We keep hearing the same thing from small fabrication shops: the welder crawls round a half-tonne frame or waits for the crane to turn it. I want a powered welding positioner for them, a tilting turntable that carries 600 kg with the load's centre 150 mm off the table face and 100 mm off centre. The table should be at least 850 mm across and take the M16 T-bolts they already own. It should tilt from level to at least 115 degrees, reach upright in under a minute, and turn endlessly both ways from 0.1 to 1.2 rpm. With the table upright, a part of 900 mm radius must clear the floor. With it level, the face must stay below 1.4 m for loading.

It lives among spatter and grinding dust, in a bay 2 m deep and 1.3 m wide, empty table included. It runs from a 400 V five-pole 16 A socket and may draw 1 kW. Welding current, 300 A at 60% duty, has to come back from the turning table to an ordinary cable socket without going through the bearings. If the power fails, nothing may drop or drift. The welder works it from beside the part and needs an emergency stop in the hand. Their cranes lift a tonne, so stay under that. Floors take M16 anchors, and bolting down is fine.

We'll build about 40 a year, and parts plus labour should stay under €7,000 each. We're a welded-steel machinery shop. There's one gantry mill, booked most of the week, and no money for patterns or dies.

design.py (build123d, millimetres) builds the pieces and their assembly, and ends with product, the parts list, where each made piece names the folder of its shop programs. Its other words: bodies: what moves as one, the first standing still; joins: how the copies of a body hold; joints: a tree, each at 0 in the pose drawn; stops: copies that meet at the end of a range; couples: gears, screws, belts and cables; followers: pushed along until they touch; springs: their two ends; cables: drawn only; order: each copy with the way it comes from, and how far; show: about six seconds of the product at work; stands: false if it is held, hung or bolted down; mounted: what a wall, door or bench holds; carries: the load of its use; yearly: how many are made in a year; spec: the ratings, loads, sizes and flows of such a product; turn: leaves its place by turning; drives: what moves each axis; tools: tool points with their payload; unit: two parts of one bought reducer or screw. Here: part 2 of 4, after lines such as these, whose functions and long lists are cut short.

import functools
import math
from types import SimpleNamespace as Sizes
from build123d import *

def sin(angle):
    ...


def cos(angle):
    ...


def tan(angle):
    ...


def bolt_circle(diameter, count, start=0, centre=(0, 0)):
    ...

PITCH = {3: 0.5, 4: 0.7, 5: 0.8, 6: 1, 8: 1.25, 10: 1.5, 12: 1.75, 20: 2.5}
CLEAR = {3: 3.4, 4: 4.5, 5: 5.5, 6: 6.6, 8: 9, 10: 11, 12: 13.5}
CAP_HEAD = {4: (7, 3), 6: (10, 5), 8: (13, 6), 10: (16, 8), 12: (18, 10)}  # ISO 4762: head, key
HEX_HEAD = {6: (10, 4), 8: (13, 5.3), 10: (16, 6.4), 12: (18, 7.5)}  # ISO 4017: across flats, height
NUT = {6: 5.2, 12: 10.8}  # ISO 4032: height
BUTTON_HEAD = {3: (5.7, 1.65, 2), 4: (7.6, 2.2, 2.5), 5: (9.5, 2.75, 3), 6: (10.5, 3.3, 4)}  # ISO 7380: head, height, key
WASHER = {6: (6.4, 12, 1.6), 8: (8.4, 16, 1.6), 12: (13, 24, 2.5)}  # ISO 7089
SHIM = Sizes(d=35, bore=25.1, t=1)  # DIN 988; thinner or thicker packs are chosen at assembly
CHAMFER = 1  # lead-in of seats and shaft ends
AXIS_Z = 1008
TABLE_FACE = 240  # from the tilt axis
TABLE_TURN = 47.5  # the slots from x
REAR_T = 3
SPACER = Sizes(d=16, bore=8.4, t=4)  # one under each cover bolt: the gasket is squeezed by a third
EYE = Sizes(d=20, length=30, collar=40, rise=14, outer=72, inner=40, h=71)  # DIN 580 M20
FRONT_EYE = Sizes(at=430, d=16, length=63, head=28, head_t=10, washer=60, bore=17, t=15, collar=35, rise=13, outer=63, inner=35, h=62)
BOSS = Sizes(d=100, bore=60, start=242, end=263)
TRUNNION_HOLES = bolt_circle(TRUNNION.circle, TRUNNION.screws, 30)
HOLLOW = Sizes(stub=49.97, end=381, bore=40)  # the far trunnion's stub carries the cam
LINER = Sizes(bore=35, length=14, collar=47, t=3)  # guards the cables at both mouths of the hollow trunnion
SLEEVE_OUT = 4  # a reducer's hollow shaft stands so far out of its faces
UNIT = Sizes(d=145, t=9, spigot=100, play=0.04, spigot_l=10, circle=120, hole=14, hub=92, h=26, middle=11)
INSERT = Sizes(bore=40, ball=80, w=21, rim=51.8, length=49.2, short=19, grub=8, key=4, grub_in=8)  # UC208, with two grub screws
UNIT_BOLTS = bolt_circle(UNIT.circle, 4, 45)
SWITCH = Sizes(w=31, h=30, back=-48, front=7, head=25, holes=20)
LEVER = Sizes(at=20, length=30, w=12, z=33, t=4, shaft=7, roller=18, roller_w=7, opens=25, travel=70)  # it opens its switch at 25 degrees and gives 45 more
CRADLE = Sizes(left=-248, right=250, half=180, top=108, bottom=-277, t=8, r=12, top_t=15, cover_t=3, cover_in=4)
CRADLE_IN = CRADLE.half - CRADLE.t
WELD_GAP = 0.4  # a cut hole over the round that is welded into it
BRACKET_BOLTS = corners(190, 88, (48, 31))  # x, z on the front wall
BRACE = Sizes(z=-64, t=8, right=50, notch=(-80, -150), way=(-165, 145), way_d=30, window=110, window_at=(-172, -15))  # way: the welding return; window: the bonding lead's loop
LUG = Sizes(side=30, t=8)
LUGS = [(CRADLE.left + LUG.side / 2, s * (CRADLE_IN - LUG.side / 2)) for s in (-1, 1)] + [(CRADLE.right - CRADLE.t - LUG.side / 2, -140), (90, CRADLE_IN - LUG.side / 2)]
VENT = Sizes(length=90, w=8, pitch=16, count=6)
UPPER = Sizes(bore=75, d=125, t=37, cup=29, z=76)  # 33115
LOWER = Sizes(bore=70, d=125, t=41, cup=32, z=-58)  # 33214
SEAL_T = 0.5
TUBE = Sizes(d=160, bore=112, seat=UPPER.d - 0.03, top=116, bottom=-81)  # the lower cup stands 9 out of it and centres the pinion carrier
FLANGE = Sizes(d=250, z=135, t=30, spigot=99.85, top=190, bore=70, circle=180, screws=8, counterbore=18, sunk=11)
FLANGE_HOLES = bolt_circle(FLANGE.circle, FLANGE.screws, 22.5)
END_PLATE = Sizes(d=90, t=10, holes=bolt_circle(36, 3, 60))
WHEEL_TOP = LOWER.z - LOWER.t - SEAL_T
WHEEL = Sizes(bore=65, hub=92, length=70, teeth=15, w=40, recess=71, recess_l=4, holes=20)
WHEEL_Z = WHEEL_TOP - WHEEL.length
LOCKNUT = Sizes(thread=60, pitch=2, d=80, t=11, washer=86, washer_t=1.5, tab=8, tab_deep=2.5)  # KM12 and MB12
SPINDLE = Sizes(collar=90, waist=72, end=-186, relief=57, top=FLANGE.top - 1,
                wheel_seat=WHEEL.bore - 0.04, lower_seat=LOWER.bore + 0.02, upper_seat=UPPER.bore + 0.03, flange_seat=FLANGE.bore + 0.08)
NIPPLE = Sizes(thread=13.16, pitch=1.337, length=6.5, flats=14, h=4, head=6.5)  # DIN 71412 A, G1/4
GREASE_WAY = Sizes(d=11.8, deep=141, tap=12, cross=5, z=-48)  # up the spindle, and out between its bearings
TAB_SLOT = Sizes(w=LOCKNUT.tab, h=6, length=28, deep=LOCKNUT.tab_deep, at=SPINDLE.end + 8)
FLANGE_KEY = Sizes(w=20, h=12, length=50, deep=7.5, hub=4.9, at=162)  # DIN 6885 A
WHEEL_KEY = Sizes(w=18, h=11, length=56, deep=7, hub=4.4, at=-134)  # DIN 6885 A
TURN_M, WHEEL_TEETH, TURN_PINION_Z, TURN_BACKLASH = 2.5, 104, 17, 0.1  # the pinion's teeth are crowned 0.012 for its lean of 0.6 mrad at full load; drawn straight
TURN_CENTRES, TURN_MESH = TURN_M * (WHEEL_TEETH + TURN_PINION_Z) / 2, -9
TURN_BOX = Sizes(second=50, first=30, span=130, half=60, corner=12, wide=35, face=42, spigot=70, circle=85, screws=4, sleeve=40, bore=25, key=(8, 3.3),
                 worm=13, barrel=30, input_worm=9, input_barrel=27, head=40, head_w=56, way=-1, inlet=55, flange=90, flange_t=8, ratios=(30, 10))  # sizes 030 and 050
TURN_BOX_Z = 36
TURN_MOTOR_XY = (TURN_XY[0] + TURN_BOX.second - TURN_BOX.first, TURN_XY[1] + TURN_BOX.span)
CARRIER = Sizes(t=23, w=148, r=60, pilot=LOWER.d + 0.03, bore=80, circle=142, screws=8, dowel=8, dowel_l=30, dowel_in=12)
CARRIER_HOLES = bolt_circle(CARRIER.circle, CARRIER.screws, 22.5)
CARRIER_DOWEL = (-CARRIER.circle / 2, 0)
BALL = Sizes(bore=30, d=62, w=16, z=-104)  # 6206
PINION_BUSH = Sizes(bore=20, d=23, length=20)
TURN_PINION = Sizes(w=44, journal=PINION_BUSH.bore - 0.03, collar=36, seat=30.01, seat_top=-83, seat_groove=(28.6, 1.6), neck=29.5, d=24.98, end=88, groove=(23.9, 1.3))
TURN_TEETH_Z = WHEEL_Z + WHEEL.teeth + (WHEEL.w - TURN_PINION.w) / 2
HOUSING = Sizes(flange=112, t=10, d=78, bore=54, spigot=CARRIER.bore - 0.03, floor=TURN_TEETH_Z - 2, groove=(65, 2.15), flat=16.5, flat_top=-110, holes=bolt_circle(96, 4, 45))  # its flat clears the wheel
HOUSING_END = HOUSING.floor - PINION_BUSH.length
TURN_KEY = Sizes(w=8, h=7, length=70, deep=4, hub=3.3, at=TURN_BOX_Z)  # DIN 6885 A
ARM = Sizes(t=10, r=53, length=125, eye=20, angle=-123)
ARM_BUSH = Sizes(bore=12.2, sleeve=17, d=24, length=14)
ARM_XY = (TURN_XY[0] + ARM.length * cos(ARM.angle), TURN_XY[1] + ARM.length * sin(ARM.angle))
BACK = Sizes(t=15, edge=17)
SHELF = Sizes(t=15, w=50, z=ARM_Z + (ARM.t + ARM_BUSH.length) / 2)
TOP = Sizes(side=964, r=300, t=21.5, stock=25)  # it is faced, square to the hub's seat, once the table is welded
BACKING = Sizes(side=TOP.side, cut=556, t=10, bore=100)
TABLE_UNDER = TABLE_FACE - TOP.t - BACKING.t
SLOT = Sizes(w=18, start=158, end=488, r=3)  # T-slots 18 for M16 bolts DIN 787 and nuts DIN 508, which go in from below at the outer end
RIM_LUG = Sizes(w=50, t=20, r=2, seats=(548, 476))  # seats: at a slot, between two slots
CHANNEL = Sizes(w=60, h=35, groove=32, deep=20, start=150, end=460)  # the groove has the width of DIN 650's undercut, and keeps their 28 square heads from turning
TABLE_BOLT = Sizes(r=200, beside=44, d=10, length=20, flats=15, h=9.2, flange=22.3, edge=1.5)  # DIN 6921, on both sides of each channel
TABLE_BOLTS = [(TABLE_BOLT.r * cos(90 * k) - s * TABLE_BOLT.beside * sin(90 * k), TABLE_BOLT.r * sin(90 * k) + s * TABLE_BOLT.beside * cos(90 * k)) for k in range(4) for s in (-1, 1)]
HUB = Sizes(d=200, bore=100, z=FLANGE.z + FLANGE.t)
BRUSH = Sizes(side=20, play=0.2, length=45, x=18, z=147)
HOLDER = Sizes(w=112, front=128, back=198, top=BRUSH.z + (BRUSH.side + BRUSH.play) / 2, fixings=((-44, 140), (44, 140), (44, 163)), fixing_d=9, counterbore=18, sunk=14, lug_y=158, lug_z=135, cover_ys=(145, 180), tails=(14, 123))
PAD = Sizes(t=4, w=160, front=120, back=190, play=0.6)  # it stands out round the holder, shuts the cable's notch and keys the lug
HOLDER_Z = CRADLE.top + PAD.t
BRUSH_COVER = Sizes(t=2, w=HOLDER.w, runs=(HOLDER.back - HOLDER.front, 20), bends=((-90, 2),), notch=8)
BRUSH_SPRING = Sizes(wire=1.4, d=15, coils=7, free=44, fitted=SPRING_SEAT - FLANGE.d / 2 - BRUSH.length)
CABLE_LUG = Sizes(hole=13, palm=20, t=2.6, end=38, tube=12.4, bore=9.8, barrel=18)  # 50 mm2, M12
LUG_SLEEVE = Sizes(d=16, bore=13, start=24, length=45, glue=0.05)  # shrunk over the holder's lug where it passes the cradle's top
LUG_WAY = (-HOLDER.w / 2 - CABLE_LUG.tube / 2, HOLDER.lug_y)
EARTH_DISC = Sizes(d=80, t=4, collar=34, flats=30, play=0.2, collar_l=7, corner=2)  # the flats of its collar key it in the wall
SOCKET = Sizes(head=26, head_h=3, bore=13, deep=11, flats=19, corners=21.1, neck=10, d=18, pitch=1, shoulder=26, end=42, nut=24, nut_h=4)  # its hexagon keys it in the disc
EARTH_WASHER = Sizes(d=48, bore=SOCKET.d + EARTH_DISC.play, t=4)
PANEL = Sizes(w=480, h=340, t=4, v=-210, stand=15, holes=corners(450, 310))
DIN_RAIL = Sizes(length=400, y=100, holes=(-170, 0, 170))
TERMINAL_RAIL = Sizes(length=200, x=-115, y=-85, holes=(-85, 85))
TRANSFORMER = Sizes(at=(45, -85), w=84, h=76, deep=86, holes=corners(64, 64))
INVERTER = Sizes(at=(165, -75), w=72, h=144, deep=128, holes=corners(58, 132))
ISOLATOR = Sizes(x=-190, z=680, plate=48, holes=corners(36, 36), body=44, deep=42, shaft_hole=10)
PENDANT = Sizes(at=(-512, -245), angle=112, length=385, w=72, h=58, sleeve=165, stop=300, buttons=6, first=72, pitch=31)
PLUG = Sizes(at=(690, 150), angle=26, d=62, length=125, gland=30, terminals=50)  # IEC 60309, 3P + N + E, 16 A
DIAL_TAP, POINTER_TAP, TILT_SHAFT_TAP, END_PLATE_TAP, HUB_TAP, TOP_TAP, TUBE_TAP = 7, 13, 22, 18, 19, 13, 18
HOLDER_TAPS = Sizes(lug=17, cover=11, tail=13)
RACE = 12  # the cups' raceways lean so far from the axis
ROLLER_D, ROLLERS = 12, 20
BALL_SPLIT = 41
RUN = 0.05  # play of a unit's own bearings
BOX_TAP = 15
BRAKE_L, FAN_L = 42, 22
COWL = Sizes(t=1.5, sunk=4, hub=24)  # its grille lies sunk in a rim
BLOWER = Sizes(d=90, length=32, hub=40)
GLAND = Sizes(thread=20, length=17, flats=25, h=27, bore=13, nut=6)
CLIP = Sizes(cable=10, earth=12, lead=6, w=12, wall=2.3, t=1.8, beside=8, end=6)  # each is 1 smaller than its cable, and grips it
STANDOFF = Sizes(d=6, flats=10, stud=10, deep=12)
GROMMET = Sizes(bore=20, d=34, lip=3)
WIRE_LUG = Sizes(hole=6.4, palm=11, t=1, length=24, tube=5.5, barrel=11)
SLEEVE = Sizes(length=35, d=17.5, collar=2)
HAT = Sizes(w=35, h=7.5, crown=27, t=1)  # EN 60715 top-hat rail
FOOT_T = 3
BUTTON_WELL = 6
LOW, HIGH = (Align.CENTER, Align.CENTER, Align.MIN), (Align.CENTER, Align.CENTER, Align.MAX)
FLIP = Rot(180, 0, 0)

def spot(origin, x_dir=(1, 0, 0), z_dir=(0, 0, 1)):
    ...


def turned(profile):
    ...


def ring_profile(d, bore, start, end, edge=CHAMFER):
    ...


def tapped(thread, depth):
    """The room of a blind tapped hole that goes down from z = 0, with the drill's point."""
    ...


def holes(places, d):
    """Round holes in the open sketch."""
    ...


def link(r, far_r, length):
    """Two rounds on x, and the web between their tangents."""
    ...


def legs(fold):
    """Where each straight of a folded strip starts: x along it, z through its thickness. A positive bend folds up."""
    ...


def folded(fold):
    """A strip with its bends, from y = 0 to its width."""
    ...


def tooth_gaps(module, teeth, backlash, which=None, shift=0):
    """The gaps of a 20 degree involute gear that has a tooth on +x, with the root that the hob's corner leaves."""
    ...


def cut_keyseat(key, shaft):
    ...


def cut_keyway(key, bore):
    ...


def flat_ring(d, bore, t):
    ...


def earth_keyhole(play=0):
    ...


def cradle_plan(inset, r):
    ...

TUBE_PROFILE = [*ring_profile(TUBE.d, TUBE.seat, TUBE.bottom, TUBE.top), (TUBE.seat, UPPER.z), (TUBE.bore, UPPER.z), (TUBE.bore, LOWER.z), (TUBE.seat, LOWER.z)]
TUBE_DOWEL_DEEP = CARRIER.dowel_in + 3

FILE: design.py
def make_bearing_tube():
    r = CARRIER.dowel / 2
    with BuildPart() as tube:
        add(turned(TUBE_PROFILE))
        with Locations(*[Pos(x, y, TUBE.bottom) * FLIP for x, y in CARRIER_HOLES]):
            add(tapped(8, TUBE_TAP), mode=Mode.SUBTRACT)
        with Locations((*CARRIER_DOWEL, TUBE.bottom)):
            add(turned([(0, 0), (2 * r, 0), (2 * r, TUBE_DOWEL_DEEP), (0, TUBE_DOWEL_DEEP + r / tan(59))]), mode=Mode.SUBTRACT)
    return tube.part


BOSS_PROFILE = [(BOSS.bore, BOSS.start), (BOSS.d, BOSS.start, CHAMFER), (BOSS.d, BOSS.end, CHAMFER), (BOSS.bore, BOSS.end, CHAMFER)]


def make_cradle_boss():
    with BuildPart() as boss:
        add(turned(BOSS_PROFILE))
        with Locations(*[(x, y, BOSS.end) for x, y in TRUNNION_HOLES]):
            Hole(8 / 2, BOSS.end - BOSS.start)
    return boss.part


def make_cover_lug():
    with BuildPart() as lug:
        Box(LUG.side, LUG.side, LUG.t, align=LOW)
        Hole(6 / 2)
    return lug.part


def make_cradle_cover():
    with BuildPart() as cover:
        with BuildSketch():
            add(cradle_plan(CRADLE.cover_in, CRADLE.r + CRADLE.t - CRADLE.cover_in))
            holes(LUGS, CLEAR[6])
            with Locations(TURN_MOTOR_XY, (-TURN_MOTOR_XY[0], 0)):  # cooling air in under the motor, and out
                with GridLocations(0, VENT.pitch, 1, VENT.count):
                    SlotOverall(VENT.length, VENT.w, mode=Mode.SUBTRACT)
        extrude(amount=CRADLE.cover_t)
    return cover.part


# ================================================================ Rotation drive
BACK_Y = -CRADLE_IN + BACK.t


def make_bracket_back():
    (left, low), (right, high) = BRACKET_BOLTS[::2]
    with BuildPart() as back:
        with BuildSketch():
            with Locations(((left + right) / 2, (low + high) / 2)):
                RectangleRounded(right - left + 2 * BACK.edge, high - low + 2 * BACK.edge, 6)
            holes(BRACKET_BOLTS, 12)
        extrude(amount=BACK.t)
    return back.part


def make_bracket_shelf():
    """It takes the torque arm's bolt."""
    with BuildPart() as shelf:
        with BuildSketch():
            Circle(SHELF.w / 2)
            Rectangle(SHELF.w, ARM_XY[1] - BACK_Y, align=(Align.CENTER, Align.MAX))
            holes([(0, 0)], 12)
        extrude(amount=SHELF.t)
    return shelf.part


ARM_HOLES = bolt_circle(TURN_BOX.circle, TURN_BOX.screws, 180 / TURN_BOX.screws - ARM.angle)


def make_torque_arm():
    with BuildPart() as arm:
        with BuildSketch():
            add(link(ARM.r, ARM.eye, ARM.length))
            holes([(0, 0)], TURN_BOX.spigot + WELD_GAP)
            holes(ARM_HOLES, CLEAR[8])
            holes([(ARM.length, 0)], ARM_BUSH.d)
        extrude(amount=ARM.t)
    return arm.part


CARRIER_TAPS = [(TURN_CENTRES + x, y) for x, y in HOUSING.holes]


def make_pinion_carrier():
    """Its top face and its two bores, cut in one holding, set the pinion parallel to the spindle and at its centres."""
    with BuildPart() as carrier:
        with BuildSketch():
            add(link(TUBE.d / 2, CARRIER.r, TURN_CENTRES))
            Rectangle(4 * TURN_CENTRES, CARRIER.w, mode=Mode.INTERSECT)  # flats for the vise
            holes([(0, 0)], CARRIER.pilot)
            holes([(TURN_CENTRES, 0)], CARRIER.bore)
            holes(CARRIER_HOLES, CLEAR[8])
            holes([CARRIER_DOWEL], CARRIER.dowel)
            holes(CARRIER_TAPS, 8)
        extrude(amount=CARRIER.t)
        chamfer([edge for edge in carrier.edges().group_by(Axis.Z)[-1] if edge.is_closed and edge.radius > CARRIER.dowel], CHAMFER)
    return carrier.part


HOUSING_TOP, HOUSING_CLIP_Z, SPIGOT_END = TUBE.bottom + HOUSING.t, BALL.z + BALL.w, TUBE.bottom - CARRIER.t
HOUSING_PROFILE = [(PINION_BUSH.d, HOUSING_END), (HOUSING.d, HOUSING_END, CHAMFER), (HOUSING.d, SPIGOT_END - CHAMFER), (HOUSING.spigot, SPIGOT_END), (HOUSING.spigot, TUBE.bottom),
                   (HOUSING.flange, TUBE.bottom, CHAMFER), (HOUSING.flange, HOUSING_TOP, CHAMFER), (BALL.d, HOUSING_TOP, CHAMFER),
                   (BALL.d, HOUSING_CLIP_Z + HOUSING.groove[1]), (HOUSING.groove[0], HOUSING_CLIP_Z + HOUSING.groove[1]), (HOUSING.groove[0], HOUSING_CLIP_Z), (BALL.d, HOUSING_CLIP_Z),
                   (BALL.d, BALL.z), (HOUSING.bore, BALL.z, 0.5), (HOUSING.bore, HOUSING.floor), (PINION_BUSH.d, HOUSING.floor, CHAMFER)]


def make_pinion_housing():
    with BuildPart() as housing:
        add(turned(HOUSING_PROFILE))
        with Locations((-HOUSING.flat, 0, HOUSING.flat_top)):
            Box(HOUSING.d, HOUSING.d, HOUSING.flat_top - HOUSING_END, align=(Align.MAX, Align.CENTER, Align.MAX), mode=Mode.SUBTRACT)
        with Locations(*[(x, y, HOUSING_TOP) for x, y in HOUSING.holes]):
            Hole(CLEAR[8] / 2, HOUSING.t)
    return housing.part


TURN_PINION_D, TURN_TEETH_TOP = TURN_M * (TURN_PINION_Z + 2), TURN_TEETH_Z + TURN_PINION.w
TURN_STEP_Z, TURN_CLIP_Z = TURN_BOX_Z - TURN_BOX.face - SLEEVE_OUT, TURN_BOX_Z + TURN_BOX.face + SLEEVE_OUT + SHIM.t


def grooved(d, z, groove):
    return [(d, z), (groove[0], z), (groove[0], z + groove[1]), (d, z + groove[1])]


TURN_PINION_PROFILE = [(0, HOUSING_END), (TURN_PINION.journal, HOUSING_END, CHAMFER), (TURN_PINION.journal, TURN_TEETH_Z), (TURN_PINION_D, TURN_TEETH_Z, CHAMFER), (TURN_PINION_D, TURN_TEETH_TOP, CHAMFER),
                       (TURN_PINION.collar, TURN_TEETH_TOP), (TURN_PINION.collar, BALL.z, 0.5), (TURN_PINION.seat, BALL.z), *grooved(TURN_PINION.seat, HOUSING_CLIP_Z, TURN_PINION.seat_groove),
                       (TURN_PINION.seat, TURN_PINION.seat_top), (TURN_PINION.neck, TURN_PINION.seat_top + CHAMFER), (TURN_PINION.neck, TURN_STEP_Z, 0.3), (TURN_PINION.d, TURN_STEP_Z),
                       *grooved(TURN_PINION.d, TURN_CLIP_Z, TURN_PINION.groove), (TURN_PINION.d, TURN_PINION.end, 0.5), (0, TURN_PINION.end)]


def make_turn_pinion():
    with BuildPart() as pinion:
        add(turned(TURN_PINION_PROFILE))
        extrude([Pos(0, 0, TURN_TEETH_Z) * gap for gap in tooth_gaps(TURN_M, TURN_PINION_Z, TURN_BACKLASH)], amount=TURN_PINION.w, dir=(0, 0, 1), mode=Mode.SUBTRACT)
        cut_keyseat(TURN_KEY, TURN_PINION.d)
    return pinion.part


WHEEL_D = TURN_M * (WHEEL_TEETH + 2)
WHEEL_PROFILE = [(WHEEL.bore, 0, CHAMFER), (WHEEL.hub, 0, CHAMFER), (WHEEL.hub, WHEEL.teeth), (WHEEL_D, WHEEL.teeth, CHAMFER),
                 (WHEEL_D, WHEEL.teeth + WHEEL.w, CHAMFER), (WHEEL.hub, WHEEL.teeth + WHEEL.w), (WHEEL.hub, WHEEL.length, CHAMFER),
                 (WHEEL.recess, WHEEL.length, 0.5), (WHEEL.recess, WHEEL.length - WHEEL.recess_l), (WHEEL.bore, WHEEL.length - WHEEL.recess_l, CHAMFER)]


def make_turn_wheel():
    with BuildPart() as wheel:
        add(turned(WHEEL_PROFILE))
        extrude(tooth_gaps(TURN_M, WHEEL_TEETH, TURN_BACKLASH), amount=WHEEL.length, dir=(0, 0, 1), mode=Mode.SUBTRACT)
        cut_keyway(WHEEL_KEY, WHEEL.bore)
        with Locations(*[(x, y, WHEEL.teeth + WHEEL.w) for x, y in FLANGE_HOLES]):  # one under each hub bolt, for its key
            Hole(WHEEL.holes / 2, WHEEL.w)
    return wheel.part


# ================================================================ Spindle and table
COLLAR_Z = UPPER.z + UPPER.t + SEAL_T
THREAD_TOP, WHEEL_SEAT_END = WHEEL_Z + 1, WHEEL_Z + 5  # the relief lies inside the wheel's hub, so that the tab washer sits on full thread
SPINDLE_PROFILE = [(0, SPINDLE.end), (LOCKNUT.thread, SPINDLE.end, 1.5), (LOCKNUT.thread, THREAD_TOP), (SPINDLE.relief, THREAD_TOP), (SPINDLE.relief, WHEEL_SEAT_END),
                   (SPINDLE.wheel_seat, WHEEL_SEAT_END, CHAMFER), (SPINDLE.wheel_seat, WHEEL_TOP - 2), (SPINDLE.lower_seat, WHEEL_TOP - 2, CHAMFER), (SPINDLE.lower_seat, LOWER.z + 6),
                   (SPINDLE.waist, LOWER.z + 6), (SPINDLE.waist, UPPER.z - 3), (SPINDLE.upper_seat, UPPER.z - 3, CHAMFER), (SPINDLE.upper_seat, COLLAR_Z), (SPINDLE.collar, COLLAR_Z, 0.5),
                   (SPINDLE.collar, FLANGE.z, 0.5), (SPINDLE.flange_seat, FLANGE.z), (SPINDLE.flange_seat, SPINDLE.top, CHAMFER), (0, SPINDLE.top)]


def make_spindle():
    with BuildPart() as spindle:
        add(turned(SPINDLE_PROFILE))
        cut_keyseat(FLANGE_KEY, FLANGE.bore)
        cut_keyseat(WHEEL_KEY, WHEEL.bore)
        cut_keyseat(TAB_SLOT, LOCKNUT.thread)
        with Locations(*[(x, y, SPINDLE.top) for x, y in END_PLATE.holes]):
            add(tapped(10, END_PLATE_TAP), mode=Mode.SUBTRACT)
        with Locations((0, 0, SPINDLE.end)):
            add(turned([(0, 0), (NIPPLE.thread, 0), (NIPPLE.thread, GREASE_WAY.tap), (GREASE_WAY.d, GREASE_WAY.tap), (GREASE_WAY.d, GREASE_WAY.deep), (0, GREASE_WAY.deep + GREASE_WAY.d / 2 / tan(59))]), mode=Mode.SUBTRACT)
        with Locations(spot((0, 0, GREASE_WAY.z), (0, 1, 0), (1, 0, 0))):
            Cylinder(GREASE_WAY.cross / 2, SPINDLE.waist, align=LOW, mode=Mode.SUBTRACT)
    return spindle.part


FLANGE_PROFILE = [(FLANGE.bore, FLANGE.z, CHAMFER), (FLANGE.d, FLANGE.z, CHAMFER), (FLANGE.d, HUB.z, CHAMFER), (FLANGE.spigot, HUB.z), (FLANGE.spigot, FLANGE.top, CHAMFER), (FLANGE.bore, FLANGE.top, CHAMFER)]


def make_spindle_flange():
    """Its bare, dry rim is the track of the earth brushes."""
    with BuildPart() as flange:
        add(turned(FLANGE_PROFILE))
        cut_keyway(FLANGE_KEY, FLANGE.bore)
        with Locations(*[Pos(x, y, FLANGE.z) * FLIP for x, y in FLANGE_HOLES]):
            CounterBoreHole(CLEAR[10] / 2, FLANGE.counterbore / 2, FLANGE.sunk, FLANGE.t)
    return flange.part


def make_end_plate():
    with BuildPart() as plate:
        with BuildSketch():
            Circle(END_PLATE.d / 2)
            holes(END_PLATE.holes, CLEAR[10])
        extrude(amount=END_PLATE.t)
    return plate.part


HUB_PROFILE = [*ring_profile(HUB.d, HUB.bore, HUB.z, TABLE_UNDER)[:3], (HUB.bore, TABLE_UNDER)]


def make_table_hub():
    with BuildPart() as hub:
        add(turned(HUB_PROFILE))
        with Locations(*[Pos(x, y, HUB.z) * FLIP for x, y in FLANGE_HOLES]):
            add(tapped(10, HUB_TAP), mode=Mode.SUBTRACT)
    return hub.part


RIM_LUGS = [Rot(0, 0, 45 * k) * Pos(RIM_LUG.seats[k % 2], 0) for k in range(8)]


def cut_slots_and_notches():
    with PolarLocations((SLOT.start + SLOT.end) / 2, 4):
        RectangleRounded(SLOT.end - SLOT.start, SLOT.w, SLOT.r, mode=Mode.SUBTRACT)
    with Locations(*RIM_LUGS):
        Rectangle(RIM_LUG.t, RIM_LUG.w + WELD_GAP, align=(Align.MIN, Align.CENTER), mode=Mode.SUBTRACT)


def make_table_top():
    with BuildPart() as top:
        with BuildSketch():
            RectangleRounded(TOP.side, TOP.side, TOP.r, rotation=45)
            cut_slots_and_notches()
        extrude(amount=TOP.t)
        with Locations(*[Pos(x, y) * FLIP for x, y in TABLE_BOLTS]):
            add(tapped(10, TOP_TAP), mode=Mode.SUBTRACT)
    return top.part


def make_backing_plate():
    with BuildPart() as plate:
        with BuildSketch():
            Rectangle(BACKING.side, BACKING.side, rotation=45)
            Rectangle(2 * BACKING.cut, 2 * BACKING.cut, mode=Mode.INTERSECT)
            cut_slots_and_notches()
            holes([(0, 0)], BACKING.bore)
            holes(TABLE_BOLTS, CLEAR[10])
        extrude(amount=BACKING.t)
    return plate.part


def make_rim_lug():
    with BuildPart() as lug:
        with BuildSketch():
            RectangleRounded(RIM_LUG.t, RIM_LUG.w, RIM_LUG.r)
        extrude(amount=TOP.t + BACKING.t)
    return lug.part


def make_eye_washer():
    return flat_ring(FRONT_EYE.washer, FRONT_EYE.bore, FRONT_EYE.t)


def make_slot_channel():
    with BuildPart() as bar:
        with BuildSketch():
            Rectangle(CHANNEL.w, CHANNEL.h, align=(Align.CENTER, Align.MIN))
            with Locations((0, CHANNEL.h)):
                Rectangle(CHANNEL.groove, CHANNEL.deep, align=(Align.CENTER, Align.MAX), mode=Mode.SUBTRACT)
        extrude(amount=CHANNEL.end - CHANNEL.start)
    return bar.part


# ================================================================ Welding return
LUG_SEAT = spot((-HOLDER.w / 2, HOLDER.lug_y, HOLDER.lug_z), (0, 0, -1), (-1, 0, 0))
TAIL_SEATS = [spot((s * HOLDER.tails[0], HOLDER.back, HOLDER.tails[1]), (s, 0, 0), (0, 1, 0)) for s in (1, -1)]
BRUSH_SLOT = BRUSH.side + BRUSH.play


def make_brush_holder():
    with BuildPart() as holder:
        with Locations((0, HOLDER.front, HOLDER_Z)):
            Box(HOLDER.w, HOLDER.back - HOLDER.front, HOLDER.top - HOLDER_Z, align=(Align.CENTER, Align.MIN, Align.MIN))
        with Locations(*[(s * BRUSH.x, HOLDER.front, BRUSH.z) for s in (-1, 1)]):
            Box(BRUSH_SLOT, HOLDER.back - HOLDER.front, BRUSH_SLOT, align=(Align.CENTER, Align.MIN, Align.CENTER), mode=Mode.SUBTRACT)
        with Locations(*[(x, y, HOLDER.top) for x, y in HOLDER.fixings]):
            CounterBoreHole(HOLDER.fixing_d / 2, HOLDER.counterbore / 2, HOLDER.sunk)
        with Locations(*[(0, y, HOLDER.top) for y in HOLDER.cover_ys]):
            add(tapped(5, HOLDER_TAPS.cover), mode=Mode.SUBTRACT)
        with Locations(LUG_SEAT):
            add(tapped(12, HOLDER_TAPS.lug), mode=Mode.SUBTRACT)
        with Locations(*TAIL_SEATS):
            add(tapped(8, HOLDER_TAPS.tail), mode=Mode.SUBTRACT)
    return holder.part


BRUSH_COVER_HOLES = [(y - HOLDER.front, BRUSH_COVER.w / 2) for y in HOLDER.cover_ys]
BRUSH_COVER_NOTCHES = [(BRUSH_COVER.runs[1], BRUSH_COVER.w / 2 + s * BRUSH.x) for s in (-1, 1)]
NOTCH_L = 2 * (BRUSH_COVER.runs[1] + BRUSH_COVER.bends[0][1] - HOLDER.top + BRUSH.z) + BRUSH_COVER.notch


def make_brush_cover():
    """It shuts the brushes' slots and the screws' pockets. Its leg takes the springs, and is notched for the brushes' leads."""
    with BuildPart() as cover:
        add(folded(BRUSH_COVER))
        with Locations(*BRUSH_COVER_HOLES):
            Hole(CLEAR[5] / 2, BRUSH_COVER.t)
        with BuildSketch(Plane(legs(BRUSH_COVER)[1])):
            with Locations(*BRUSH_COVER_NOTCHES):
                SlotOverall(NOTCH_L, BRUSH_COVER.notch)
        extrude(amount=BRUSH_COVER.t, mode=Mode.SUBTRACT)
    return cover.part


def make_brush_pad():
    with BuildPart() as pad:
        with BuildSketch():
            with Locations((0, PAD.front)):
                RectangleRounded(PAD.w, PAD.back - PAD.front, 3, align=(Align.CENTER, Align.MIN))
            holes(HOLDER.fixings, HOLDER.fixing_d)
            holes([LUG_WAY], LUG_SLEEVE.d + PAD.play)
        extrude(amount=PAD.t)
    return pad.part


def make_brush_spring():
    return flat_ring(BRUSH_SPRING.d, BRUSH_SPRING.d - 2 * BRUSH_SPRING.wire, BRUSH_SPRING.fitted)


EARTH_COLLAR = EARTH_DISC.collar - EARTH_DISC.play
EARTH_DISC_PROFILE = [(SOCKET.flats, -EARTH_DISC.collar_l), (EARTH_COLLAR, -EARTH_DISC.collar_l, 0.5), (EARTH_COLLAR, 0), (EARTH_DISC.d, 0), (EARTH_DISC.d, EARTH_DISC.t, CHAMFER), (SOCKET.flats, EARTH_DISC.t)]


def make_earth_disc():
    with BuildPart() as disc:
        add(turned(EARTH_DISC_PROFILE))
        with BuildSketch():
            Circle(EARTH_DISC.collar)
            add(earth_keyhole(EARTH_DISC.play), mode=Mode.SUBTRACT)
        extrude(amount=-EARTH_DISC.collar_l, mode=Mode.SUBTRACT)
        with BuildSketch() as keyed:
            RegularPolygon((SOCKET.flats + EARTH_DISC.play) / 2, 6, major_radius=False)
            fillet(keyed.vertices(), EARTH_DISC.corner)
        extrude(amount=EARTH_DISC.collar_l, both=True, mode=Mode.SUBTRACT)
    return disc.part


def make_earth_washer():
    return flat_ring(EARTH_WASHER.d, EARTH_WASHER.bore, EARTH_WASHER.t)


RAIL_SCREWS = [(x, DIN_RAIL.y) for x in DIN_RAIL.holes] + [(TERMINAL_RAIL.x + x, TERMINAL_RAIL.y) for x in TERMINAL_RAIL.holes]
DEVICE_SCREWS = [(unit.at[0] + x, unit.at[1] + y) for unit in (TRANSFORMER, INVERTER) for x, y in unit.holes]


def make_mounting_plate():
    with BuildPart() as plate:
        with BuildSketch():
            RectangleRounded(PANEL.w, PANEL.h, 6)
            holes(PANEL.holes, CLEAR[6])
            holes(RAIL_SCREWS + DEVICE_SCREWS, 4)
        extrude(amount=PANEL.t)
    return plate.part


# ================================================================ Bought: fasteners
def cut_socket(key, top, depth):
    with BuildSketch(Plane.XY.offset(top)) as socket:
        RegularPolygon(key / 2, 6, major_radius=False)
    extrude(socket.sketch, amount=-depth, mode=Mode.SUBTRACT)


def shank(d, length):
    return [(0, -length), (d, -length, min(0.6, 0.12 * d))]


def hexagon(flats, start, end, bore=0):
    edge = min(0.08 * flats, 0.3 * (end - start))
    with BuildPart() as head:
        with BuildSketch(Plane.XY.offset(start)):
            RegularPolygon(flats / 2, 6, major_radius=False)
        extrude(amount=end - start)
        add(turned([(bore, start), (1.17 * flats, start, edge), (1.17 * flats, end, edge), (bore, end)]), mode=Mode.INTERSECT)
    return head.part


@functools.cache
def make_cap_screw(d, length):
    head, key = CAP_HEAD[d]
    with BuildPart() as screw:
        add(turned([*shank(d, length), (d, 0), (head, 0), (head, d, d / 10), (0, d)]))
        cut_socket(key, d, 0.55 * d)
    return screw.part


@functools.cache
def make_hex_bolt(d, length):
    flats, height = HEX_HEAD[d]
    with BuildPart() as bolt:
        add(turned([*shank(d, length), (d, 0), (0, 0)]))
        add(hexagon(flats, 0, height))
    return bolt.part


@functools.cache
def make_button_screw(d, length):
    head, height, key = BUTTON_HEAD[d]
    with BuildPart() as screw:
        add(turned([*shank(d, length), (d, 0), (head, 0), (head, 0.15 * height), (0.9 * head, 0.4 * height), (0.7 * head, 0.75 * height), (0.45 * head, height), (0, height)]))
        cut_socket(key, height, 0.6 * height)
    return screw.part


def make_washer(d):
    bore, outside, t = WASHER[d]
    return flat_ring(outside, bore, t)


def make_nut(d):
    return hexagon(HEX_HEAD[d][0], 0, NUT[d], d)

def make_nylon_nut(d):
    flats = HEX_HEAD[d][0]
    with BuildPart() as nut:
        add(make_nut(d))
        add(turned([(d, NUT[d]), (0.94 * flats, NUT[d]), (0.8 * flats, NUT[d] + 0.3 * d), (d, NUT[d] + 0.3 * d)]))
    return nut.part


def make_table_bolt():
    size = TABLE_BOLT
    with BuildPart() as bolt:
        add(turned([*shank(size.d, size.length), (size.d, 0), (size.flange, 0), (size.flange, size.edge), (size.flats - 1, 2 * size.edge), (0, 2 * size.edge)]))
        add(hexagon(size.flats, size.edge, size.h))
    return bolt.part


def make_shim():
    return flat_ring(SHIM.d, SHIM.bore, SHIM.t)


def make_spacer():
    return flat_ring(SPACER.d, SPACER.bore, SPACER.t)


def make_dowel(d, length):
    return turned([(0, 0), (d, 0, 1), (d, length, 1), (0, length)])


def make_key(key):
    with BuildPart() as bar:
        with BuildSketch():
            SlotOverall(key.length - 0.04, key.w - 0.02)
        extrude(amount=key.h)
    return bar.part


def make_circlip(d, bore, t):
    with BuildPart() as clip:
        add(flat_ring(d, bore, t))
        Box(d, 0.14 * bore, 2 * t, align=(Align.MAX, Align.CENTER, Align.CENTER), mode=Mode.SUBTRACT)
    return clip.part


def make_standoff():
    size, undercut = STANDOFF, 1.5 * PITCH[STANDOFF.d]
    with BuildPart() as post:
        Cylinder(0.59 * size.flats, PANEL.stand, align=LOW)
        chamfer(post.edges().filter_by(GeomType.CIRCLE), 0.08 * size.flats)
        with BuildSketch():
            RegularPolygon(size.flats / 2, 6, major_radius=False, rotation=30)
        extrude(amount=PANEL.stand, mode=Mode.INTERSECT)
        with Locations((0, 0, PANEL.stand)):
            Cylinder(size.d / 2, size.deep, align=HIGH, mode=Mode.SUBTRACT)
        Cylinder(size.d / 2 - 0.65 * PITCH[size.d], undercut, align=HIGH)
        with Locations((0, 0, -undercut)):
            Cylinder(size.d / 2, size.stud - undercut, align=HIGH)
        chamfer(post.edges().group_by(Axis.Z)[0], 0.6 * PITCH[size.d])
    return post.part


def make_eye_bolt():
    wire = (EYE.outer - EYE.inner) / 2
    with BuildPart() as eye:
        add(turned([(0, -EYE.length), (EYE.d, -EYE.length, 1.5), (EYE.d, 0), (EYE.collar, 0), (EYE.collar, 0.45 * EYE.rise), (wire / 2, EYE.rise), (0, EYE.rise)]))
        with Locations(Location((0, 0, EYE.h - EYE.outer / 2 + 0.5), (90, 0, 0))):
            Torus((EYE.outer - wire) / 2 - 0.3, wire / 2 - 0.2)
    return eye.part


def make_slot_bolt():
    """The top of its head lies on z = 0."""
    size = FRONT_EYE
    with BuildPart() as bolt:
        Box(size.head, size.head, size.head_t, align=HIGH)
        add(turned([(0, 0), (size.d, 0), (size.d, size.length, 1.5), (0, size.length)]))
    return bolt.part


def make_front_eye():
    """An eye nut; its seat lies on z = 0."""
    size = FRONT_EYE
    wire = (size.outer - size.inner) / 2
    with BuildPart() as eye:
        add(turned([(0, 0), (size.collar, 0), (size.collar, 0.6 * size.rise), (0.75 * size.collar, size.rise), (0, size.rise)]))
        with Locations(Location((0, 0, size.h - size.outer / 2 + 0.5), (90, 0, 0))):
            Torus((size.outer - wire) / 2 - 0.5, wire / 2 - 0.2)
        Cylinder(size.d / 2, 2 * size.rise, align=LOW, mode=Mode.SUBTRACT)
    return eye.part


def make_grease_nipple():
    size = NIPPLE
    with BuildPart() as nipple:
        add(turned([*shank(size.thread, size.length), (size.thread, 0), (6, 0), (6, size.h), (4.9, size.h + 1.4), (4.9, size.h + 2.8), (size.head, size.h + 3.8), (size.head, size.h + 4.9), (3.2, size.h + 7.5), (0, size.h + 7.5)]))
        add(hexagon(size.flats, 0, size.h))
        with Locations((0, 0, size.h)):
            Cylinder(1.25, size.h + size.length, align=HIGH, mode=Mode.SUBTRACT)
    return nipple.part


def make_locknut():
    with BuildPart() as nut:
        add(turned([(LOCKNUT.thread, 0), (LOCKNUT.d, 0, 0.5), (LOCKNUT.d, LOCKNUT.t, 3), (LOCKNUT.thread, LOCKNUT.t)]))
        with PolarLocations(LOCKNUT.d / 2, 4):
            Box(6, 7, 3 * LOCKNUT.t, mode=Mode.SUBTRACT)
    return nut.part


def make_tab_washer():
    with BuildPart() as washer:
        with BuildSketch():
            Circle(LOCKNUT.d / 2 - 3)
            with PolarLocations(LOCKNUT.washer / 2 - 4, 17):
                Rectangle(8, 7)
            holes([(0, 0)], LOCKNUT.thread + 0.2)
            with Locations((LOCKNUT.thread / 2, 0)):
                Rectangle(2 * LOCKNUT.tab_deep - 0.4, LOCKNUT.tab - 0.2)
        extrude(amount=LOCKNUT.washer_t)
    return washer.part


# ================================================================ Bought: bearings
def make_wrapped_bush(size):
    return turned([(size.bore, 0), (size.d, 0, 0.6), (size.d, size.length, 0.6), (size.bore, size.length)])


def make_arm_bush():
    """Rubber between two steel sleeves; the inner one stands out at both ends."""
    size, out = ARM_BUSH, (ARM_BUSH.length - ARM.t) / 2
    return turned([(size.bore, -out), (size.sleeve, -out), (size.sleeve, 0), (size.d, 0, 0.5), (size.d, ARM.t, 0.5), (size.sleeve, ARM.t), (size.sleeve, ARM.t + out), (size.bore, ARM.t + out)])


def make_taper_cup(size):
    """Its back lies on z = 0."""
    mouth = size.d - 6
    return turned([(mouth - 2 * size.cup * tan(RACE), 0), (size.d, 0, 1), (size.d, size.cup), (mouth, size.cup)])


def make_taper_cone(size):
    """With its rollers; its back lies on z = t."""
    race = size.d / 2 - 3 - size.cup / 2 * tan(RACE)
    middle = (race - (ROLLER_D / 2 + 0.04) * cos(RACE), 0, size.cup / 2 + ROLLER_D / 2 * sin(RACE))
    track = lambda z: 2 * (race - (ROLLER_D - 0.3) / cos(RACE) + (z - size.cup / 2) * tan(RACE))
    with BuildPart() as cone:
        add(turned([(size.bore, 0, 0.5), (track(0) + 1, 0), (track(2), 2), (track(size.cup + 1), size.cup + 1), (track(size.cup) + 8, size.cup + 1), (track(size.cup) + 8, size.t), (size.bore, size.t, 1.5)]))
        with Locations(*[Rot(0, 0, 360 * k / ROLLERS) * Pos(middle) * Rot(0, RACE, 0) for k in range(ROLLERS)]):
            Cylinder(ROLLER_D / 2, size.cup - 7)
    return cone.part


def make_sealing_ring(size):
    """It is clamped on the cone's back at z = 0, and its lip runs on the cup's face."""
    rim, drop = size.d - 3, size.cup - size.t + 0.05
    return turned([(size.bore + 0.2, 0), (rim - 2 * SEAL_T, 0), (rim - 2 * SEAL_T, drop), (rim, drop), (rim, SEAL_T), (size.bore + 0.2, SEAL_T)])


def make_ball_inner():
    return turned([(BALL.bore, 0, 0.8), (BALL_SPLIT, 0), (BALL_SPLIT, BALL.w), (BALL.bore, BALL.w, 0.8)])


def make_ball_outer():
    return turned([(BALL_SPLIT + 0.1, 0.6), (BALL.d - 9, 0.6), (BALL.d - 9, 0), (BALL.d, 0, 0.8), (BALL.d, BALL.w, 0.8), (BALL.d - 9, BALL.w), (BALL.d - 9, BALL.w - 0.6), (BALL_SPLIT + 0.1, BALL.w - 0.6)])


def make_unit_housing():
    """Its flange lies on z = 0."""
    spigot, back = UNIT.spigot - UNIT.play, UNIT.middle - INSERT.w / 2
    with BuildPart() as housing:
        add(turned([(INSERT.ball + 2, -UNIT.spigot_l), (spigot, -UNIT.spigot_l, CHAMFER), (spigot, 0), (UNIT.d, 0), (UNIT.d, UNIT.t, 1.5), (UNIT.hub, UNIT.t), (UNIT.hub - 2, UNIT.h, 1.5),
                    (INSERT.ball - 5, UNIT.h), (INSERT.ball - 5, back), (INSERT.ball + 2, back)]))
        with Locations(spot((0, 0, (UNIT.t + UNIT.h) / 2), (1, 0, 0), (0, -1, 0)) * Pos(0, 0, INSERT.ball / 2)):  # the grease nipple
            Cylinder(3.5, 10, align=LOW)
            Cylinder(2.2, 14, align=LOW)
        with Locations((0, 0, UNIT.middle)):
            Sphere(INSERT.ball / 2 + RUN, mode=Mode.SUBTRACT)  # the insert swivels in this seat
        with Locations(*[(x, y, UNIT.t) for x, y in UNIT_BOLTS]):
            Hole(UNIT.hole / 2, UNIT.t)
    return housing.part


def make_insert_outer_ring():
    with BuildPart() as ring:
        Sphere(INSERT.ball / 2)
        Cylinder(INSERT.ball, INSERT.w, mode=Mode.INTERSECT)
        Cylinder(INSERT.rim / 2 + RUN, INSERT.w, mode=Mode.SUBTRACT)
        with Locations((0, 0, -INSERT.w / 2), (0, 0, INSERT.w / 2)):
            Cylinder(0.2 * INSERT.rim + 0.3 * INSERT.ball, 2.4, mode=Mode.SUBTRACT)  # the seals lie a little deep
    return ring.part


def make_insert_inner_ring():
    with BuildPart() as ring:
        Cylinder(INSERT.rim / 2, INSERT.length, align=LOW)
        chamfer(ring.edges().filter_by(GeomType.CIRCLE), 0.6)
        Cylinder(INSERT.bore / 2, INSERT.length, align=LOW, mode=Mode.SUBTRACT)
        for angle in (-100, 20):
            side = Rot(0, 0, angle) * Pos(INSERT.rim / 2, 0, INSERT.length - INSERT.grub_in) * Rot(0, 90, 0)
            with Locations(side):
                Cylinder(INSERT.grub / 2, 1.6, mode=Mode.SUBTRACT)  # a grub screw, just under the surface
            with BuildSketch(Plane(side)):
                RegularPolygon(INSERT.key / 2, 6, major_radius=False)
            extrude(amount=-3, mode=Mode.SUBTRACT)
    return ring.part


# ================================================================ Bought: worm reducers and brake motors
# A reducer's output lies on z. The second worm runs along y at x = second; the first worm is parallel to z and comes in from the side "way".
ALONG_Y = Rot(-90, 0, 0)


def wheel_profile(box, room=0, play=0):
    r, end = box.second - box.worm - 0.3 + room, box.face + SLEEVE_OUT
    bore, d = (0 if room else box.bore), box.sleeve + 2 * play
    return [(bore, -end), (d, -end), (d, -box.worm - room), (2 * r, -box.worm - room), (2 * r, box.worm + room), (d, box.worm + room), (d, end), (bore, end)]


def worm_profile(box, room=0, play=0):
    d, worm, wheel = 1.3 * box.worm + 2 * play, 2 * (box.worm + room), 2 * (box.first - box.input_worm - 0.3 + room)
    long, wide, end = 1.8 * box.worm + room, 0.8 * box.input_worm + room, box.span + box.head_w / 2 - 5 + play
    return [(0, 2 - box.half - play), (d, 2 - box.half - play), (d, -long), (worm, -long), (worm, long), (d, long), (d, box.span - wide), (wheel, box.span - wide), (wheel, box.span + wide), (d, box.span + wide), (d, end), (0, end)]


def input_profile(box, play=0):
    d, start = 2 * (box.input_worm + play), 6 - box.head - play
    return [(0, start), (d, start), (d, box.inlet - 7 + play), (0, box.inlet - 7 + play)]


def inlet_place(box):
    """On the first worm's axis, z toward the motor."""
    return Pos(box.second - box.first, box.span) * (Location() if box.way > 0 else FLIP)


def worm_place(box):
    return Pos(box.second, 0) * ALONG_Y


def make_reducer_case(box, motor):
    with BuildPart() as case:
        with BuildSketch():
            RectangleRounded(2 * box.half, 2 * box.half, box.corner)
        extrude(amount=box.wide, both=True)
        Cylinder(box.circle / 2 + 8, 2 * box.face)
        Cylinder(box.spigot / 2 - 0.02, 2 * box.face + 6)
        with Locations(worm_place(box)):
            with Locations((0, 0, -box.half - 4)):
                Cylinder(box.barrel, box.half + 4 + box.span, align=LOW)
            with Locations((0, 0, box.span)):
                Cylinder(box.head, box.head_w)
            with Locations(*[(0, 0, box.half * k / 4) for k in range(-2, 3)]):  # cooling ribs
                Cylinder(box.barrel + 4, 4)
        with Locations(inlet_place(box)):
            add(turned([(0, -box.head + 1), (2 * box.input_barrel, -box.head + 1, 2), (2 * box.input_barrel, box.inlet - box.flange_t), (box.flange, box.inlet - box.flange_t), (box.flange, box.inlet),
                        (motor.spigot + 0.04, box.inlet), (motor.spigot + 0.04, box.inlet - 4), (0, box.inlet - 4)]))
            add(turned(input_profile(box, RUN)), mode=Mode.SUBTRACT)
            Cylinder(motor.shaft / 2 + 0.5 * motor.key, box.inlet, align=LOW, mode=Mode.SUBTRACT)
            if motor.circle:
                with Locations(*[(x, y, box.inlet) for x, y in bolt_circle(motor.circle, 4, 45)]):
                    Hole(8 / 2, box.flange_t)
        add(turned(wheel_profile(box, 1.5, RUN)), mode=Mode.SUBTRACT)
        with Locations(worm_place(box)):
            add(turned(worm_profile(box, 1.5, RUN)), mode=Mode.SUBTRACT)
        with Locations(*[(x, y, -box.face) for x, y in foot_holes(box)]):
            Hole(8 / 2, BOX_TAP)
    return case.part


def foot_holes(box):
    return bolt_circle(box.circle, box.screws, 180 / box.screws)


def make_worm_wheel(box, key):
    with BuildPart() as wheel:
        add(turned(wheel_profile(box)))
        cut_keyway(key, box.bore)
    return wheel.part


def make_worm_shaft(box):
    return turned(worm_profile(box))


def make_input_worm(box, motor):
    with BuildPart() as worm:
        add(turned(input_profile(box)))
        with Locations((0, 0, box.inlet - motor.shaft_l - 1)):
            Cylinder(motor.shaft / 2, motor.shaft_l, align=LOW, mode=Mode.SUBTRACT)
            Box(motor.shaft / 2 + 0.45 * motor.key, motor.key, motor.shaft_l, align=(Align.MIN, Align.CENTER, Align.MIN), mode=Mode.SUBTRACT)
    return worm.part


# A motor's flange lies on z = 0, its shaft points to +z, its terminal box to +y.


def motor_back(motor):
    return -motor.length + FAN_L + BRAKE_L + 20


def terminal_box_z(motor):
    return -motor.neck_l - 6 - motor.box / 2


def make_motor_stator(motor):
    body, back, fins = 0.88 * motor.d, motor_back(motor), motor.cowl - motor.length
    with BuildPart() as stator:
        add(turned([(0, 3), (motor.spigot, 3, 0.5), (motor.spigot, 0), (motor.flange, 0), (motor.flange, -10), (motor.neck, -10), (motor.neck, -motor.neck_l), (body, -motor.neck_l, 3), (body, back, 3), (0, back)]))
        with BuildSketch(Plane.XY.offset(fins)):
            with PolarLocations(0.46 * motor.d, 24, 7.5):
                Rectangle(0.07 * motor.d, 3)
        extrude(amount=-fins - motor.neck_l - 6)
        with BuildSketch(Plane.XZ.offset(-motor.box_top)):
            with Locations((0, terminal_box_z(motor))):
                RectangleRounded(motor.box, motor.box, 6)
        extrude(amount=motor.box_top - 0.35 * motor.d)
        if motor.circle:
            with Locations(*bolt_circle(motor.circle, 4, 45)):
                Hole(CLEAR[8] / 2, 10)
        add(turned(rotor_profile(motor, 0.4, RUN)), mode=Mode.SUBTRACT)
    return stator.part


def rotor_profile(motor, room=0, play=0):
    d, core = motor.shaft + 2 * play, motor.d / 2 + 2 * room
    front, back, end = -motor.neck_l - 12 + room, motor_back(motor) + 22 - room, motor_back(motor) - BRAKE_L if motor.blower else 10 - motor.length
    return [(0, motor.shaft_l), (d, motor.shaft_l, 0.5), (d, front), (core, front), (core, back), (d, back), (d, end), (0, end)]


def make_motor_rotor(motor):
    back = motor_back(motor)
    with BuildPart() as rotor:
        add(turned(rotor_profile(motor)))
        with Locations((0, 0, motor.shaft_l / 2 + 2)):
            Box(motor.shaft / 2 + 0.4 * motor.key, motor.key - 0.02, motor.shaft_l - 10, align=(Align.MIN, Align.CENTER, Align.CENTER))
        with Locations((0, 0, back - 1)):  # the brake disc
            Cylinder(0.27 * motor.d, 6, align=HIGH)
        if not motor.blower:
            with Locations((0, 0, 10 - motor.length + FAN_L / 2)):
                Cylinder(0.11 * motor.d, FAN_L)
                with PolarLocations(0.22 * motor.d, 7):
                    Box(0.28 * motor.d, 3, FAN_L - 2)
    return rotor.part


def make_motor_blower(motor):
    """A fan with a motor of its own, on the cowl's grille."""
    with BuildPart() as blower:
        with BuildSketch(Plane.XY.offset(COWL.sunk + COWL.t - motor.length)):
            Circle(BLOWER.d / 2)
            Circle(BLOWER.d / 2 - 2, mode=Mode.SUBTRACT)
            Circle(BLOWER.hub / 2)
            with PolarLocations(BLOWER.d / 4, 7):
                Rectangle(BLOWER.d / 2 - 2, 2)
        extrude(amount=BLOWER.length)
    return blower.part


def make_motor_brake(motor):
    back, d = motor_back(motor), 0.68 * motor.d
    return turned([(0.56 * motor.d, back), (d, back), (d, back - BRAKE_L, 2), (motor.shaft + 6, back - BRAKE_L), (motor.shaft + 6, back - 7.3), (0.56 * motor.d, back - 7.3)])


def make_motor_cowl(motor):
    end, mouth, face, rim, t = -motor.length, motor.cowl - motor.length, 2 * motor.grille + 18, 2 * motor.grille + 8, COWL.t
    grille = end + COWL.sunk
    cells = [(x, y) for x in range(-44, 45, 11) for y in range(-44, 45, 11) if 0 < math.hypot(x, y) < motor.grille - 1]
    with BuildPart() as cowl:
        add(turned([(0, grille), (rim - 4, grille), (rim, end), (face, end), (motor.d, end + 22), (motor.d, mouth), (motor.d - 2 * t, mouth), (motor.d - 2 * t, end + 22.6), (face - 2, end + t),
                    (rim + 2, end + t), (rim - 2, grille + t), (0, grille + t)]))
        with BuildSketch(Plane.XY.offset(grille)):
            with Locations(*cells):
                Rectangle(8, 8)
            Circle(motor.grille + 1, mode=Mode.INTERSECT)
            Circle(COWL.hub / 2, mode=Mode.SUBTRACT)
            Circle(4)
        extrude(amount=t, mode=Mode.SUBTRACT)
    return cowl.part


# ================================================================ Bought: electrics
LEVER_AT = Pos(LEVER.at, 0)


def lever_shaft(play=0):
    d, collar = LEVER.shaft + 2 * play, LEVER.shaft + 4 + 2 * play
    return turned([(0, 10 - play), (collar, 10 - play), (collar, 14 + play), (d, 14 + play), (d, LEVER.z + LEVER.t), (0, LEVER.z + LEVER.t)])


def make_limit_switch():
    with BuildPart() as switch:
        with Locations((SWITCH.back, 0, 0)):
            Box(SWITCH.front - SWITCH.back, SWITCH.w, SWITCH.h, align=(Align.MIN, Align.CENTER, Align.MIN))
        with Locations(spot((0, 0, SWITCH.h / 2), (0, 1, 0), (1, 0, 0))):
            Box(24, 24, SWITCH.head, align=LOW)
            add(turned([(0, SWITCH.back), (18, SWITCH.back), (18, SWITCH.back - 16, 2), (0, SWITCH.back - 16)]))  # its gland
        with Locations(*[(0, s * SWITCH.holes / 2) for s in (-1, 1)]):
            Hole(CLEAR[4] / 2)
        with Locations(LEVER_AT * Pos(0, 0, SWITCH.h / 10)):
            Cylinder(11, SWITCH.h - SWITCH.h / 10, align=LOW)
        with Locations(LEVER_AT):
            add(lever_shaft(RUN), mode=Mode.SUBTRACT)
    return switch.part


def make_switch_lever():
    with BuildPart() as lever:
        add(lever_shaft())
        with BuildSketch(Plane.XY.offset(LEVER.z)):
            SlotCenterPoint((LEVER.length / 2, 0), (0, 0), LEVER.w)
        extrude(amount=LEVER.t)
        with Locations((LEVER.length, 0, LEVER.z + LEVER.t)):
            Cylinder(LEVER.roller / 2, LEVER.roller_w, align=LOW)
    return lever.part


def make_gland():
    with BuildPart() as gland:
        add(turned([(GLAND.bore, -GLAND.length), (GLAND.thread, -GLAND.length, 0.7), (GLAND.thread, 0), (GLAND.flats - 1, 0), (GLAND.flats - 1, GLAND.h, 4), (GLAND.bore, GLAND.h)]))
        add(hexagon(GLAND.flats, 0, 6, GLAND.bore))
        add(hexagon(GLAND.flats, 8, 18, GLAND.bore))
    return gland.part


def make_gland_nut():
    return hexagon(GLAND.flats + 1, 0, GLAND.nut, GLAND.thread)


def make_cable_liner():
    return turned([(LINER.bore, -LINER.length, 1), (HOLLOW.bore, -LINER.length, 0.5), (HOLLOW.bore, 0), (LINER.collar, 0), (LINER.collar, LINER.t), (LINER.bore, LINER.t, 2.5)])


def make_grommet():
    low, high = -GROMMET.lip, BRACE.t + GROMMET.lip
    return turned([(GROMMET.bore, low, 2), (GROMMET.d, low, 2), (GROMMET.d, 0), (BRACE.way_d, 0), (BRACE.way_d, BRACE.t), (GROMMET.d, BRACE.t), (GROMMET.d, high, 2), (GROMMET.bore, high, 2)])


def clip_eye(d):
    """y and z of the cable, from the clip's screw."""
    return (d / 2 + CLIP.beside, d / 2 + CLIP.wall)


def make_cable_clip(d):
    """The cable runs along x."""
    with BuildPart() as clip:
        with BuildSketch(Plane.YZ):
            with Locations(clip_eye(d)):
                Circle(d / 2 + CLIP.wall - 0.1)
            with Locations((-CLIP.end, 0)):
                Rectangle(clip_eye(d)[0] + CLIP.end, CLIP.t, align=Align.MIN)
            holes([clip_eye(d)], d)
        extrude(amount=CLIP.w / 2, both=True)
        Hole(CLEAR[5] / 2)
    return clip.part


def make_tube_lug(size):
    """The palm lies on z = 0, the wire leaves along +x."""
    barrel = size.end - size.barrel
    with BuildPart() as lug:
        with BuildSketch():
            Circle(size.palm / 2)
            with Locations((size.palm / 4, 0)):
                Rectangle(size.palm / 2 + 0.2, size.palm)
            holes([(0, 0)], size.hole)
        extrude(amount=size.t)
        with BuildSketch(Plane.YZ.offset(size.palm / 2)):  # the flat palm opens into the tube
            with Locations((0, size.t / 2)):
                RectangleRounded(size.palm, size.t, 0.2 * size.t)
        with BuildSketch(Plane.YZ.offset(barrel)):
            with Locations((0, size.tube / 2)):
                RectangleRounded(size.tube, size.tube, size.tube / 2 - 0.02)
        loft()
        with BuildSketch(Plane.YZ.offset(barrel)):
            with Locations((0, size.tube / 2)):
                Circle(size.tube / 2)
        extrude(amount=size.barrel)
        with BuildSketch(Plane.YZ.offset(size.end)):
            with Locations((0, size.tube / 2)):
                Circle(size.bore / 2)
        extrude(amount=-size.barrel, mode=Mode.SUBTRACT)
        with Locations((barrel + 1.3, 0, size.tube)):
            Cylinder(0.8, size.tube, mode=Mode.SUBTRACT)  # to see that the wire is home
    return lug.part


def make_lug_sleeve():
    """It starts in the pad's hole, on the lug's barrel, and runs on over the cable."""
    size, barrel = LUG_SLEEVE, CABLE_LUG.tube + 2 * LUG_SLEEVE.glue
    return turned([(barrel, 0), (size.d, 0, 0.5), (size.d, size.length, 0.5), (size.bore, size.length), (size.bore, CABLE_LUG.end - size.start), (barrel, CABLE_LUG.end - size.start)])


def make_wire_lug():
    """The palm lies on z = 0, the wire leaves along +x."""
    size = WIRE_LUG
    with BuildPart() as lug:
        with BuildSketch():
            SlotOverall(size.palm + 6, size.palm)
            with Locations((size.length - size.barrel + 1, 0)):
                Rectangle(size.length - size.barrel + 1, 0.7 * size.tube, align=(Align.MAX, Align.CENTER))
            holes([(0, 0)], size.hole)
        extrude(amount=size.t)
        with Locations(spot((size.length, 0, size.tube / 2), (0, 1, 0), (-1, 0, 0))):
            Cylinder(size.tube / 2 - 0.05, size.barrel, align=LOW)
            Cylinder(0.37 * size.tube, size.barrel - 2, align=LOW, mode=Mode.SUBTRACT)
    return lug.part


def make_brush():
    """Along +y from the flange's rim, on which it is bedded in."""
    with BuildPart() as brush:
        with Locations(Pos(0, FLANGE.d / 2 + BRUSH.length) * ALONG_Y):
            Box(BRUSH.side, BRUSH.side, BRUSH.length + 5, align=HIGH)
        with Locations((-BRUSH.x, 0)):
            Cylinder(FLANGE.d / 2 + 0.01, FLANGE.t, mode=Mode.SUBTRACT)
    return brush.part


def make_insulating_bush():
    return turned([(6.2, -SLEEVE.length), (8.9, -SLEEVE.length), (8.9, 0), (SLEEVE.d, 0), (SLEEVE.d, SLEEVE.collar), (6.2, SLEEVE.collar)])


def make_earth_socket():
    """Its head lies on z = 0. A nut on its body clamps it in the wall; the stud behind draws the cable lug onto its shoulder."""
    size = SOCKET
    with BuildPart() as socket:
        with BuildSketch():
            RegularPolygon(size.flats / 2, 6, major_radius=False)
            Circle(size.corners / 2, mode=Mode.INTERSECT)
        extrude(amount=-size.neck)
        add(turned([(0, -size.end), (12, -size.end, 1), (12, -size.shoulder), (size.d, -size.shoulder, 0.5), (size.d, 0), (size.head, 0), (size.head, size.head_h, 1), (0, size.head_h)]))
        with Locations((0, 0, size.head_h)):
            Cylinder(size.bore / 2, size.deep, align=HIGH, mode=Mode.SUBTRACT)
    return socket.part


def make_panel_nut():
    return hexagon(SOCKET.nut, 0, SOCKET.nut_h, SOCKET.d)


def make_din_rail(rail):
    with BuildPart() as bar:
        with BuildSketch(Plane.YZ):
            Rectangle(HAT.crown, HAT.h, align=(Align.CENTER, Align.MIN))
            with Locations((0, HAT.h)):
                Rectangle(HAT.w, HAT.t, align=(Align.CENTER, Align.MAX))
            with Locations((0, HAT.t)):
                Rectangle(HAT.crown - 2 * HAT.t, HAT.h, align=(Align.CENTER, Align.MIN), mode=Mode.SUBTRACT)
        extrude(amount=rail.length / 2, both=True)
        with Locations(*[(x, 0) for x in rail.holes]):
            Hole(CLEAR[4] / 2)
    return bar.part


def shoulder_z(depth):
    return 0.62 * depth


def make_rail_device(w, h, depth, poles):
    """Switchgear that clips on a top-hat rail, with a row of screw terminals above and below."""
    with BuildPart() as device:
        with BuildSketch(Plane.YZ):
            with Locations((0, 3)):
                Rectangle(h, shoulder_z(depth) - 3, align=(Align.CENTER, Align.MIN))
                Rectangle(0.52 * h, depth - 3, align=(Align.CENTER, Align.MIN))
            Rectangle(HAT.w - 2, 2 * HAT.h, mode=Mode.SUBTRACT)
            with Locations((0, HAT.h)):
                Rectangle(HAT.w, HAT.t, align=(Align.CENTER, Align.MAX), mode=Mode.SUBTRACT)
        extrude(amount=w / 2, both=True)
        with Locations((0, 0, shoulder_z(depth))):
            with GridLocations(w / poles, 0.76 * h, poles, 2):
                Cylinder(min(3, 0.35 * w / poles), 6, mode=Mode.SUBTRACT)
        with Locations((0, 0, depth)):
            Box(0.7 * w, 0.15 * h, 6)
    return device.part


def make_transformer():
    unit = TRANSFORMER
    with BuildPart() as transformer:
        Box(unit.w, unit.h, FOOT_T, align=LOW)
        Box(unit.w, 0.5 * unit.h, unit.deep - 14, align=LOW)
        with Locations((0, 0, 14)):
            Box(0.6 * unit.w, unit.h, unit.deep - 40, align=LOW)
        Box(0.7 * unit.w, 0.3 * unit.h, unit.deep, align=LOW)
        with Locations(*unit.holes):
            Hole(CLEAR[4] / 2, FOOT_T)
    return transformer.part


def make_inverter():
    unit = INVERTER
    with BuildPart() as inverter:
        Box(unit.w, unit.h, FOOT_T, align=LOW)
        Box(unit.w, unit.h - 24, unit.deep, align=LOW)
        with Locations((0, 0, 22)):
            with GridLocations(9, 0, 7, 1):  # its heat sink
                Box(5, unit.h, 30, mode=Mode.SUBTRACT)
        with Locations((0, 25, unit.deep)):
            Box(44, 40, 6)
        with Locations(*unit.holes):
            Hole(CLEAR[4] / 2, FOOT_T)
    return inverter.part


def make_isolator():
    with BuildPart() as body:
        with BuildSketch():
            RectangleRounded(ISOLATOR.body, ISOLATOR.body, 3)
        extrude(amount=ISOLATOR.deep)
        with Locations(*ISOLATOR.holes):
            Hole(4 / 2, 12)
        Hole(3.05, 10)
    return body.part


def make_isolator_knob():
    with BuildPart() as knob:
        with BuildSketch():
            RectangleRounded(ISOLATOR.plate, ISOLATOR.plate, 3)
            holes(ISOLATOR.holes, CLEAR[4])
        extrude(amount=4)
        add(turned([(0, -REAR_T - 8), (6, -REAR_T - 8), (6, 1), (29, 1), (29, 9, 1), (0, 9)]))
        with BuildSketch():
            SlotOverall(34, 8)
        extrude(amount=23)
    return knob.part


def make_pendant():
    """It lies on its back; x runs from its foot to its cable."""
    with BuildPart() as case:
        with BuildSketch(Plane.YZ.offset(8)):
            RectangleRounded(PENDANT.w, PENDANT.h, 10, align=(Align.CENTER, Align.MIN))
        extrude(amount=PENDANT.length - 8)
        chamfer(case.edges().group_by(Axis.X)[-1], 7)
        with BuildSketch(Plane.XY.offset(PENDANT.h)):
            with Locations((PENDANT.first + (PENDANT.buttons - 1) * PENDANT.pitch / 2, 0)):
                RectangleRounded(PENDANT.buttons * PENDANT.pitch + 8, 40, 8)
        extrude(amount=-BUTTON_WELL, mode=Mode.SUBTRACT)
    return case.part


def make_pendant_foot():
    with BuildPart() as foot:
        with BuildSketch(Plane.YZ):
            with Locations((0, PENDANT.h / 2)):
                RectangleRounded(PENDANT.w - 12, PENDANT.h - 14, 8)
        extrude(amount=8)
    return foot.part


def make_pendant_keys():
    """Up, down, forward, stop, reverse and the speed knob, on their panel."""
    with BuildPart() as keys:
        with BuildSketch():
            RectangleRounded(PENDANT.buttons * PENDANT.pitch + 7, 39, 7.5)
        extrude(amount=2)
        with GridLocations(PENDANT.pitch, 0, PENDANT.buttons, 1):
            add(turned([(0, 1), (28, 1), (28, 9, 1), (22, 9), (22, 11, 1), (0, 11)]))
    return keys.part


def make_stop_button():
    return turned([(0, 0), (30, 0), (30, 12), (24, 12), (24, 22), (40, 22, 1), (40, 38, 4), (0, 40)])


def make_pendant_sleeve():
    return turned([(12, 0), (44, 0), (44, 22, 2), (36, 24), (28, PENDANT.sleeve, 4), (12, PENDANT.sleeve)])


def make_plug():
    with BuildPart() as plug:
        add(turned([(0, PLUG.terminals), (13, PLUG.terminals), (13, 0), (40, 0), (50, 14), (54, 62), (PLUG.d, 66), (PLUG.d, 88, 1), (56, 88), (56, PLUG.length, 1), (50, PLUG.length), (50, 90), (0, 90)]))
        with Locations((0, 0, 90)):
            with PolarLocations(13.5, 5):
                Cylinder(2.6, 30, align=LOW)
        with Locations((0, 0, 22)):
            with PolarLocations(25.5, 12, 15):  # the ribs of its grip
                Box(5, 3, 42, align=LOW)
        with Locations((-28, 0, 88)):  # the nose that keys it in its socket
            Box(5, 7, 26, align=LOW)
    return plug.part


def make_plug_gland():
    return turned([(12, 0), (20, 0, 1), (30, PLUG.gland - 14), (32, PLUG.gland), (12, PLUG.gland)])


# ================================================================ Places
def across(x, u=0, v=0):
    """x and y become u and v; z runs along the tilt axis."""
    return spot((x, u, AXIS_Z + v), (0, 1, 0), (1, 0, 0))


def facing_front(y, x=0, v=0):
    """x and y become x and v; z points to the front."""
    return spot((x, y, AXIS_Z + v), (1, 0, 0), (0, -1, 0))


def turn(angle):
    return Rot(0, 0, angle)


def meshing(wheel_turn, wheel_teeth, pinion_teeth, toward):
    """How far a pinion is turned that lies in the direction "toward" from its wheel."""
    return toward + 180 + 180 / pinion_teeth + (toward - wheel_turn) * wheel_teeth / pinion_teeth


SIDES = (1, -1)
CENTRE = Pos(0, 0, AXIS_Z)
PIVOTS = (across(0), across(0) * FLIP)
TABLE = CENTRE * turn(TABLE_TURN)
FRONT_EYE_AT = TABLE * turn(180) * Pos(FRONT_EYE.at, 0, TABLE_FACE)
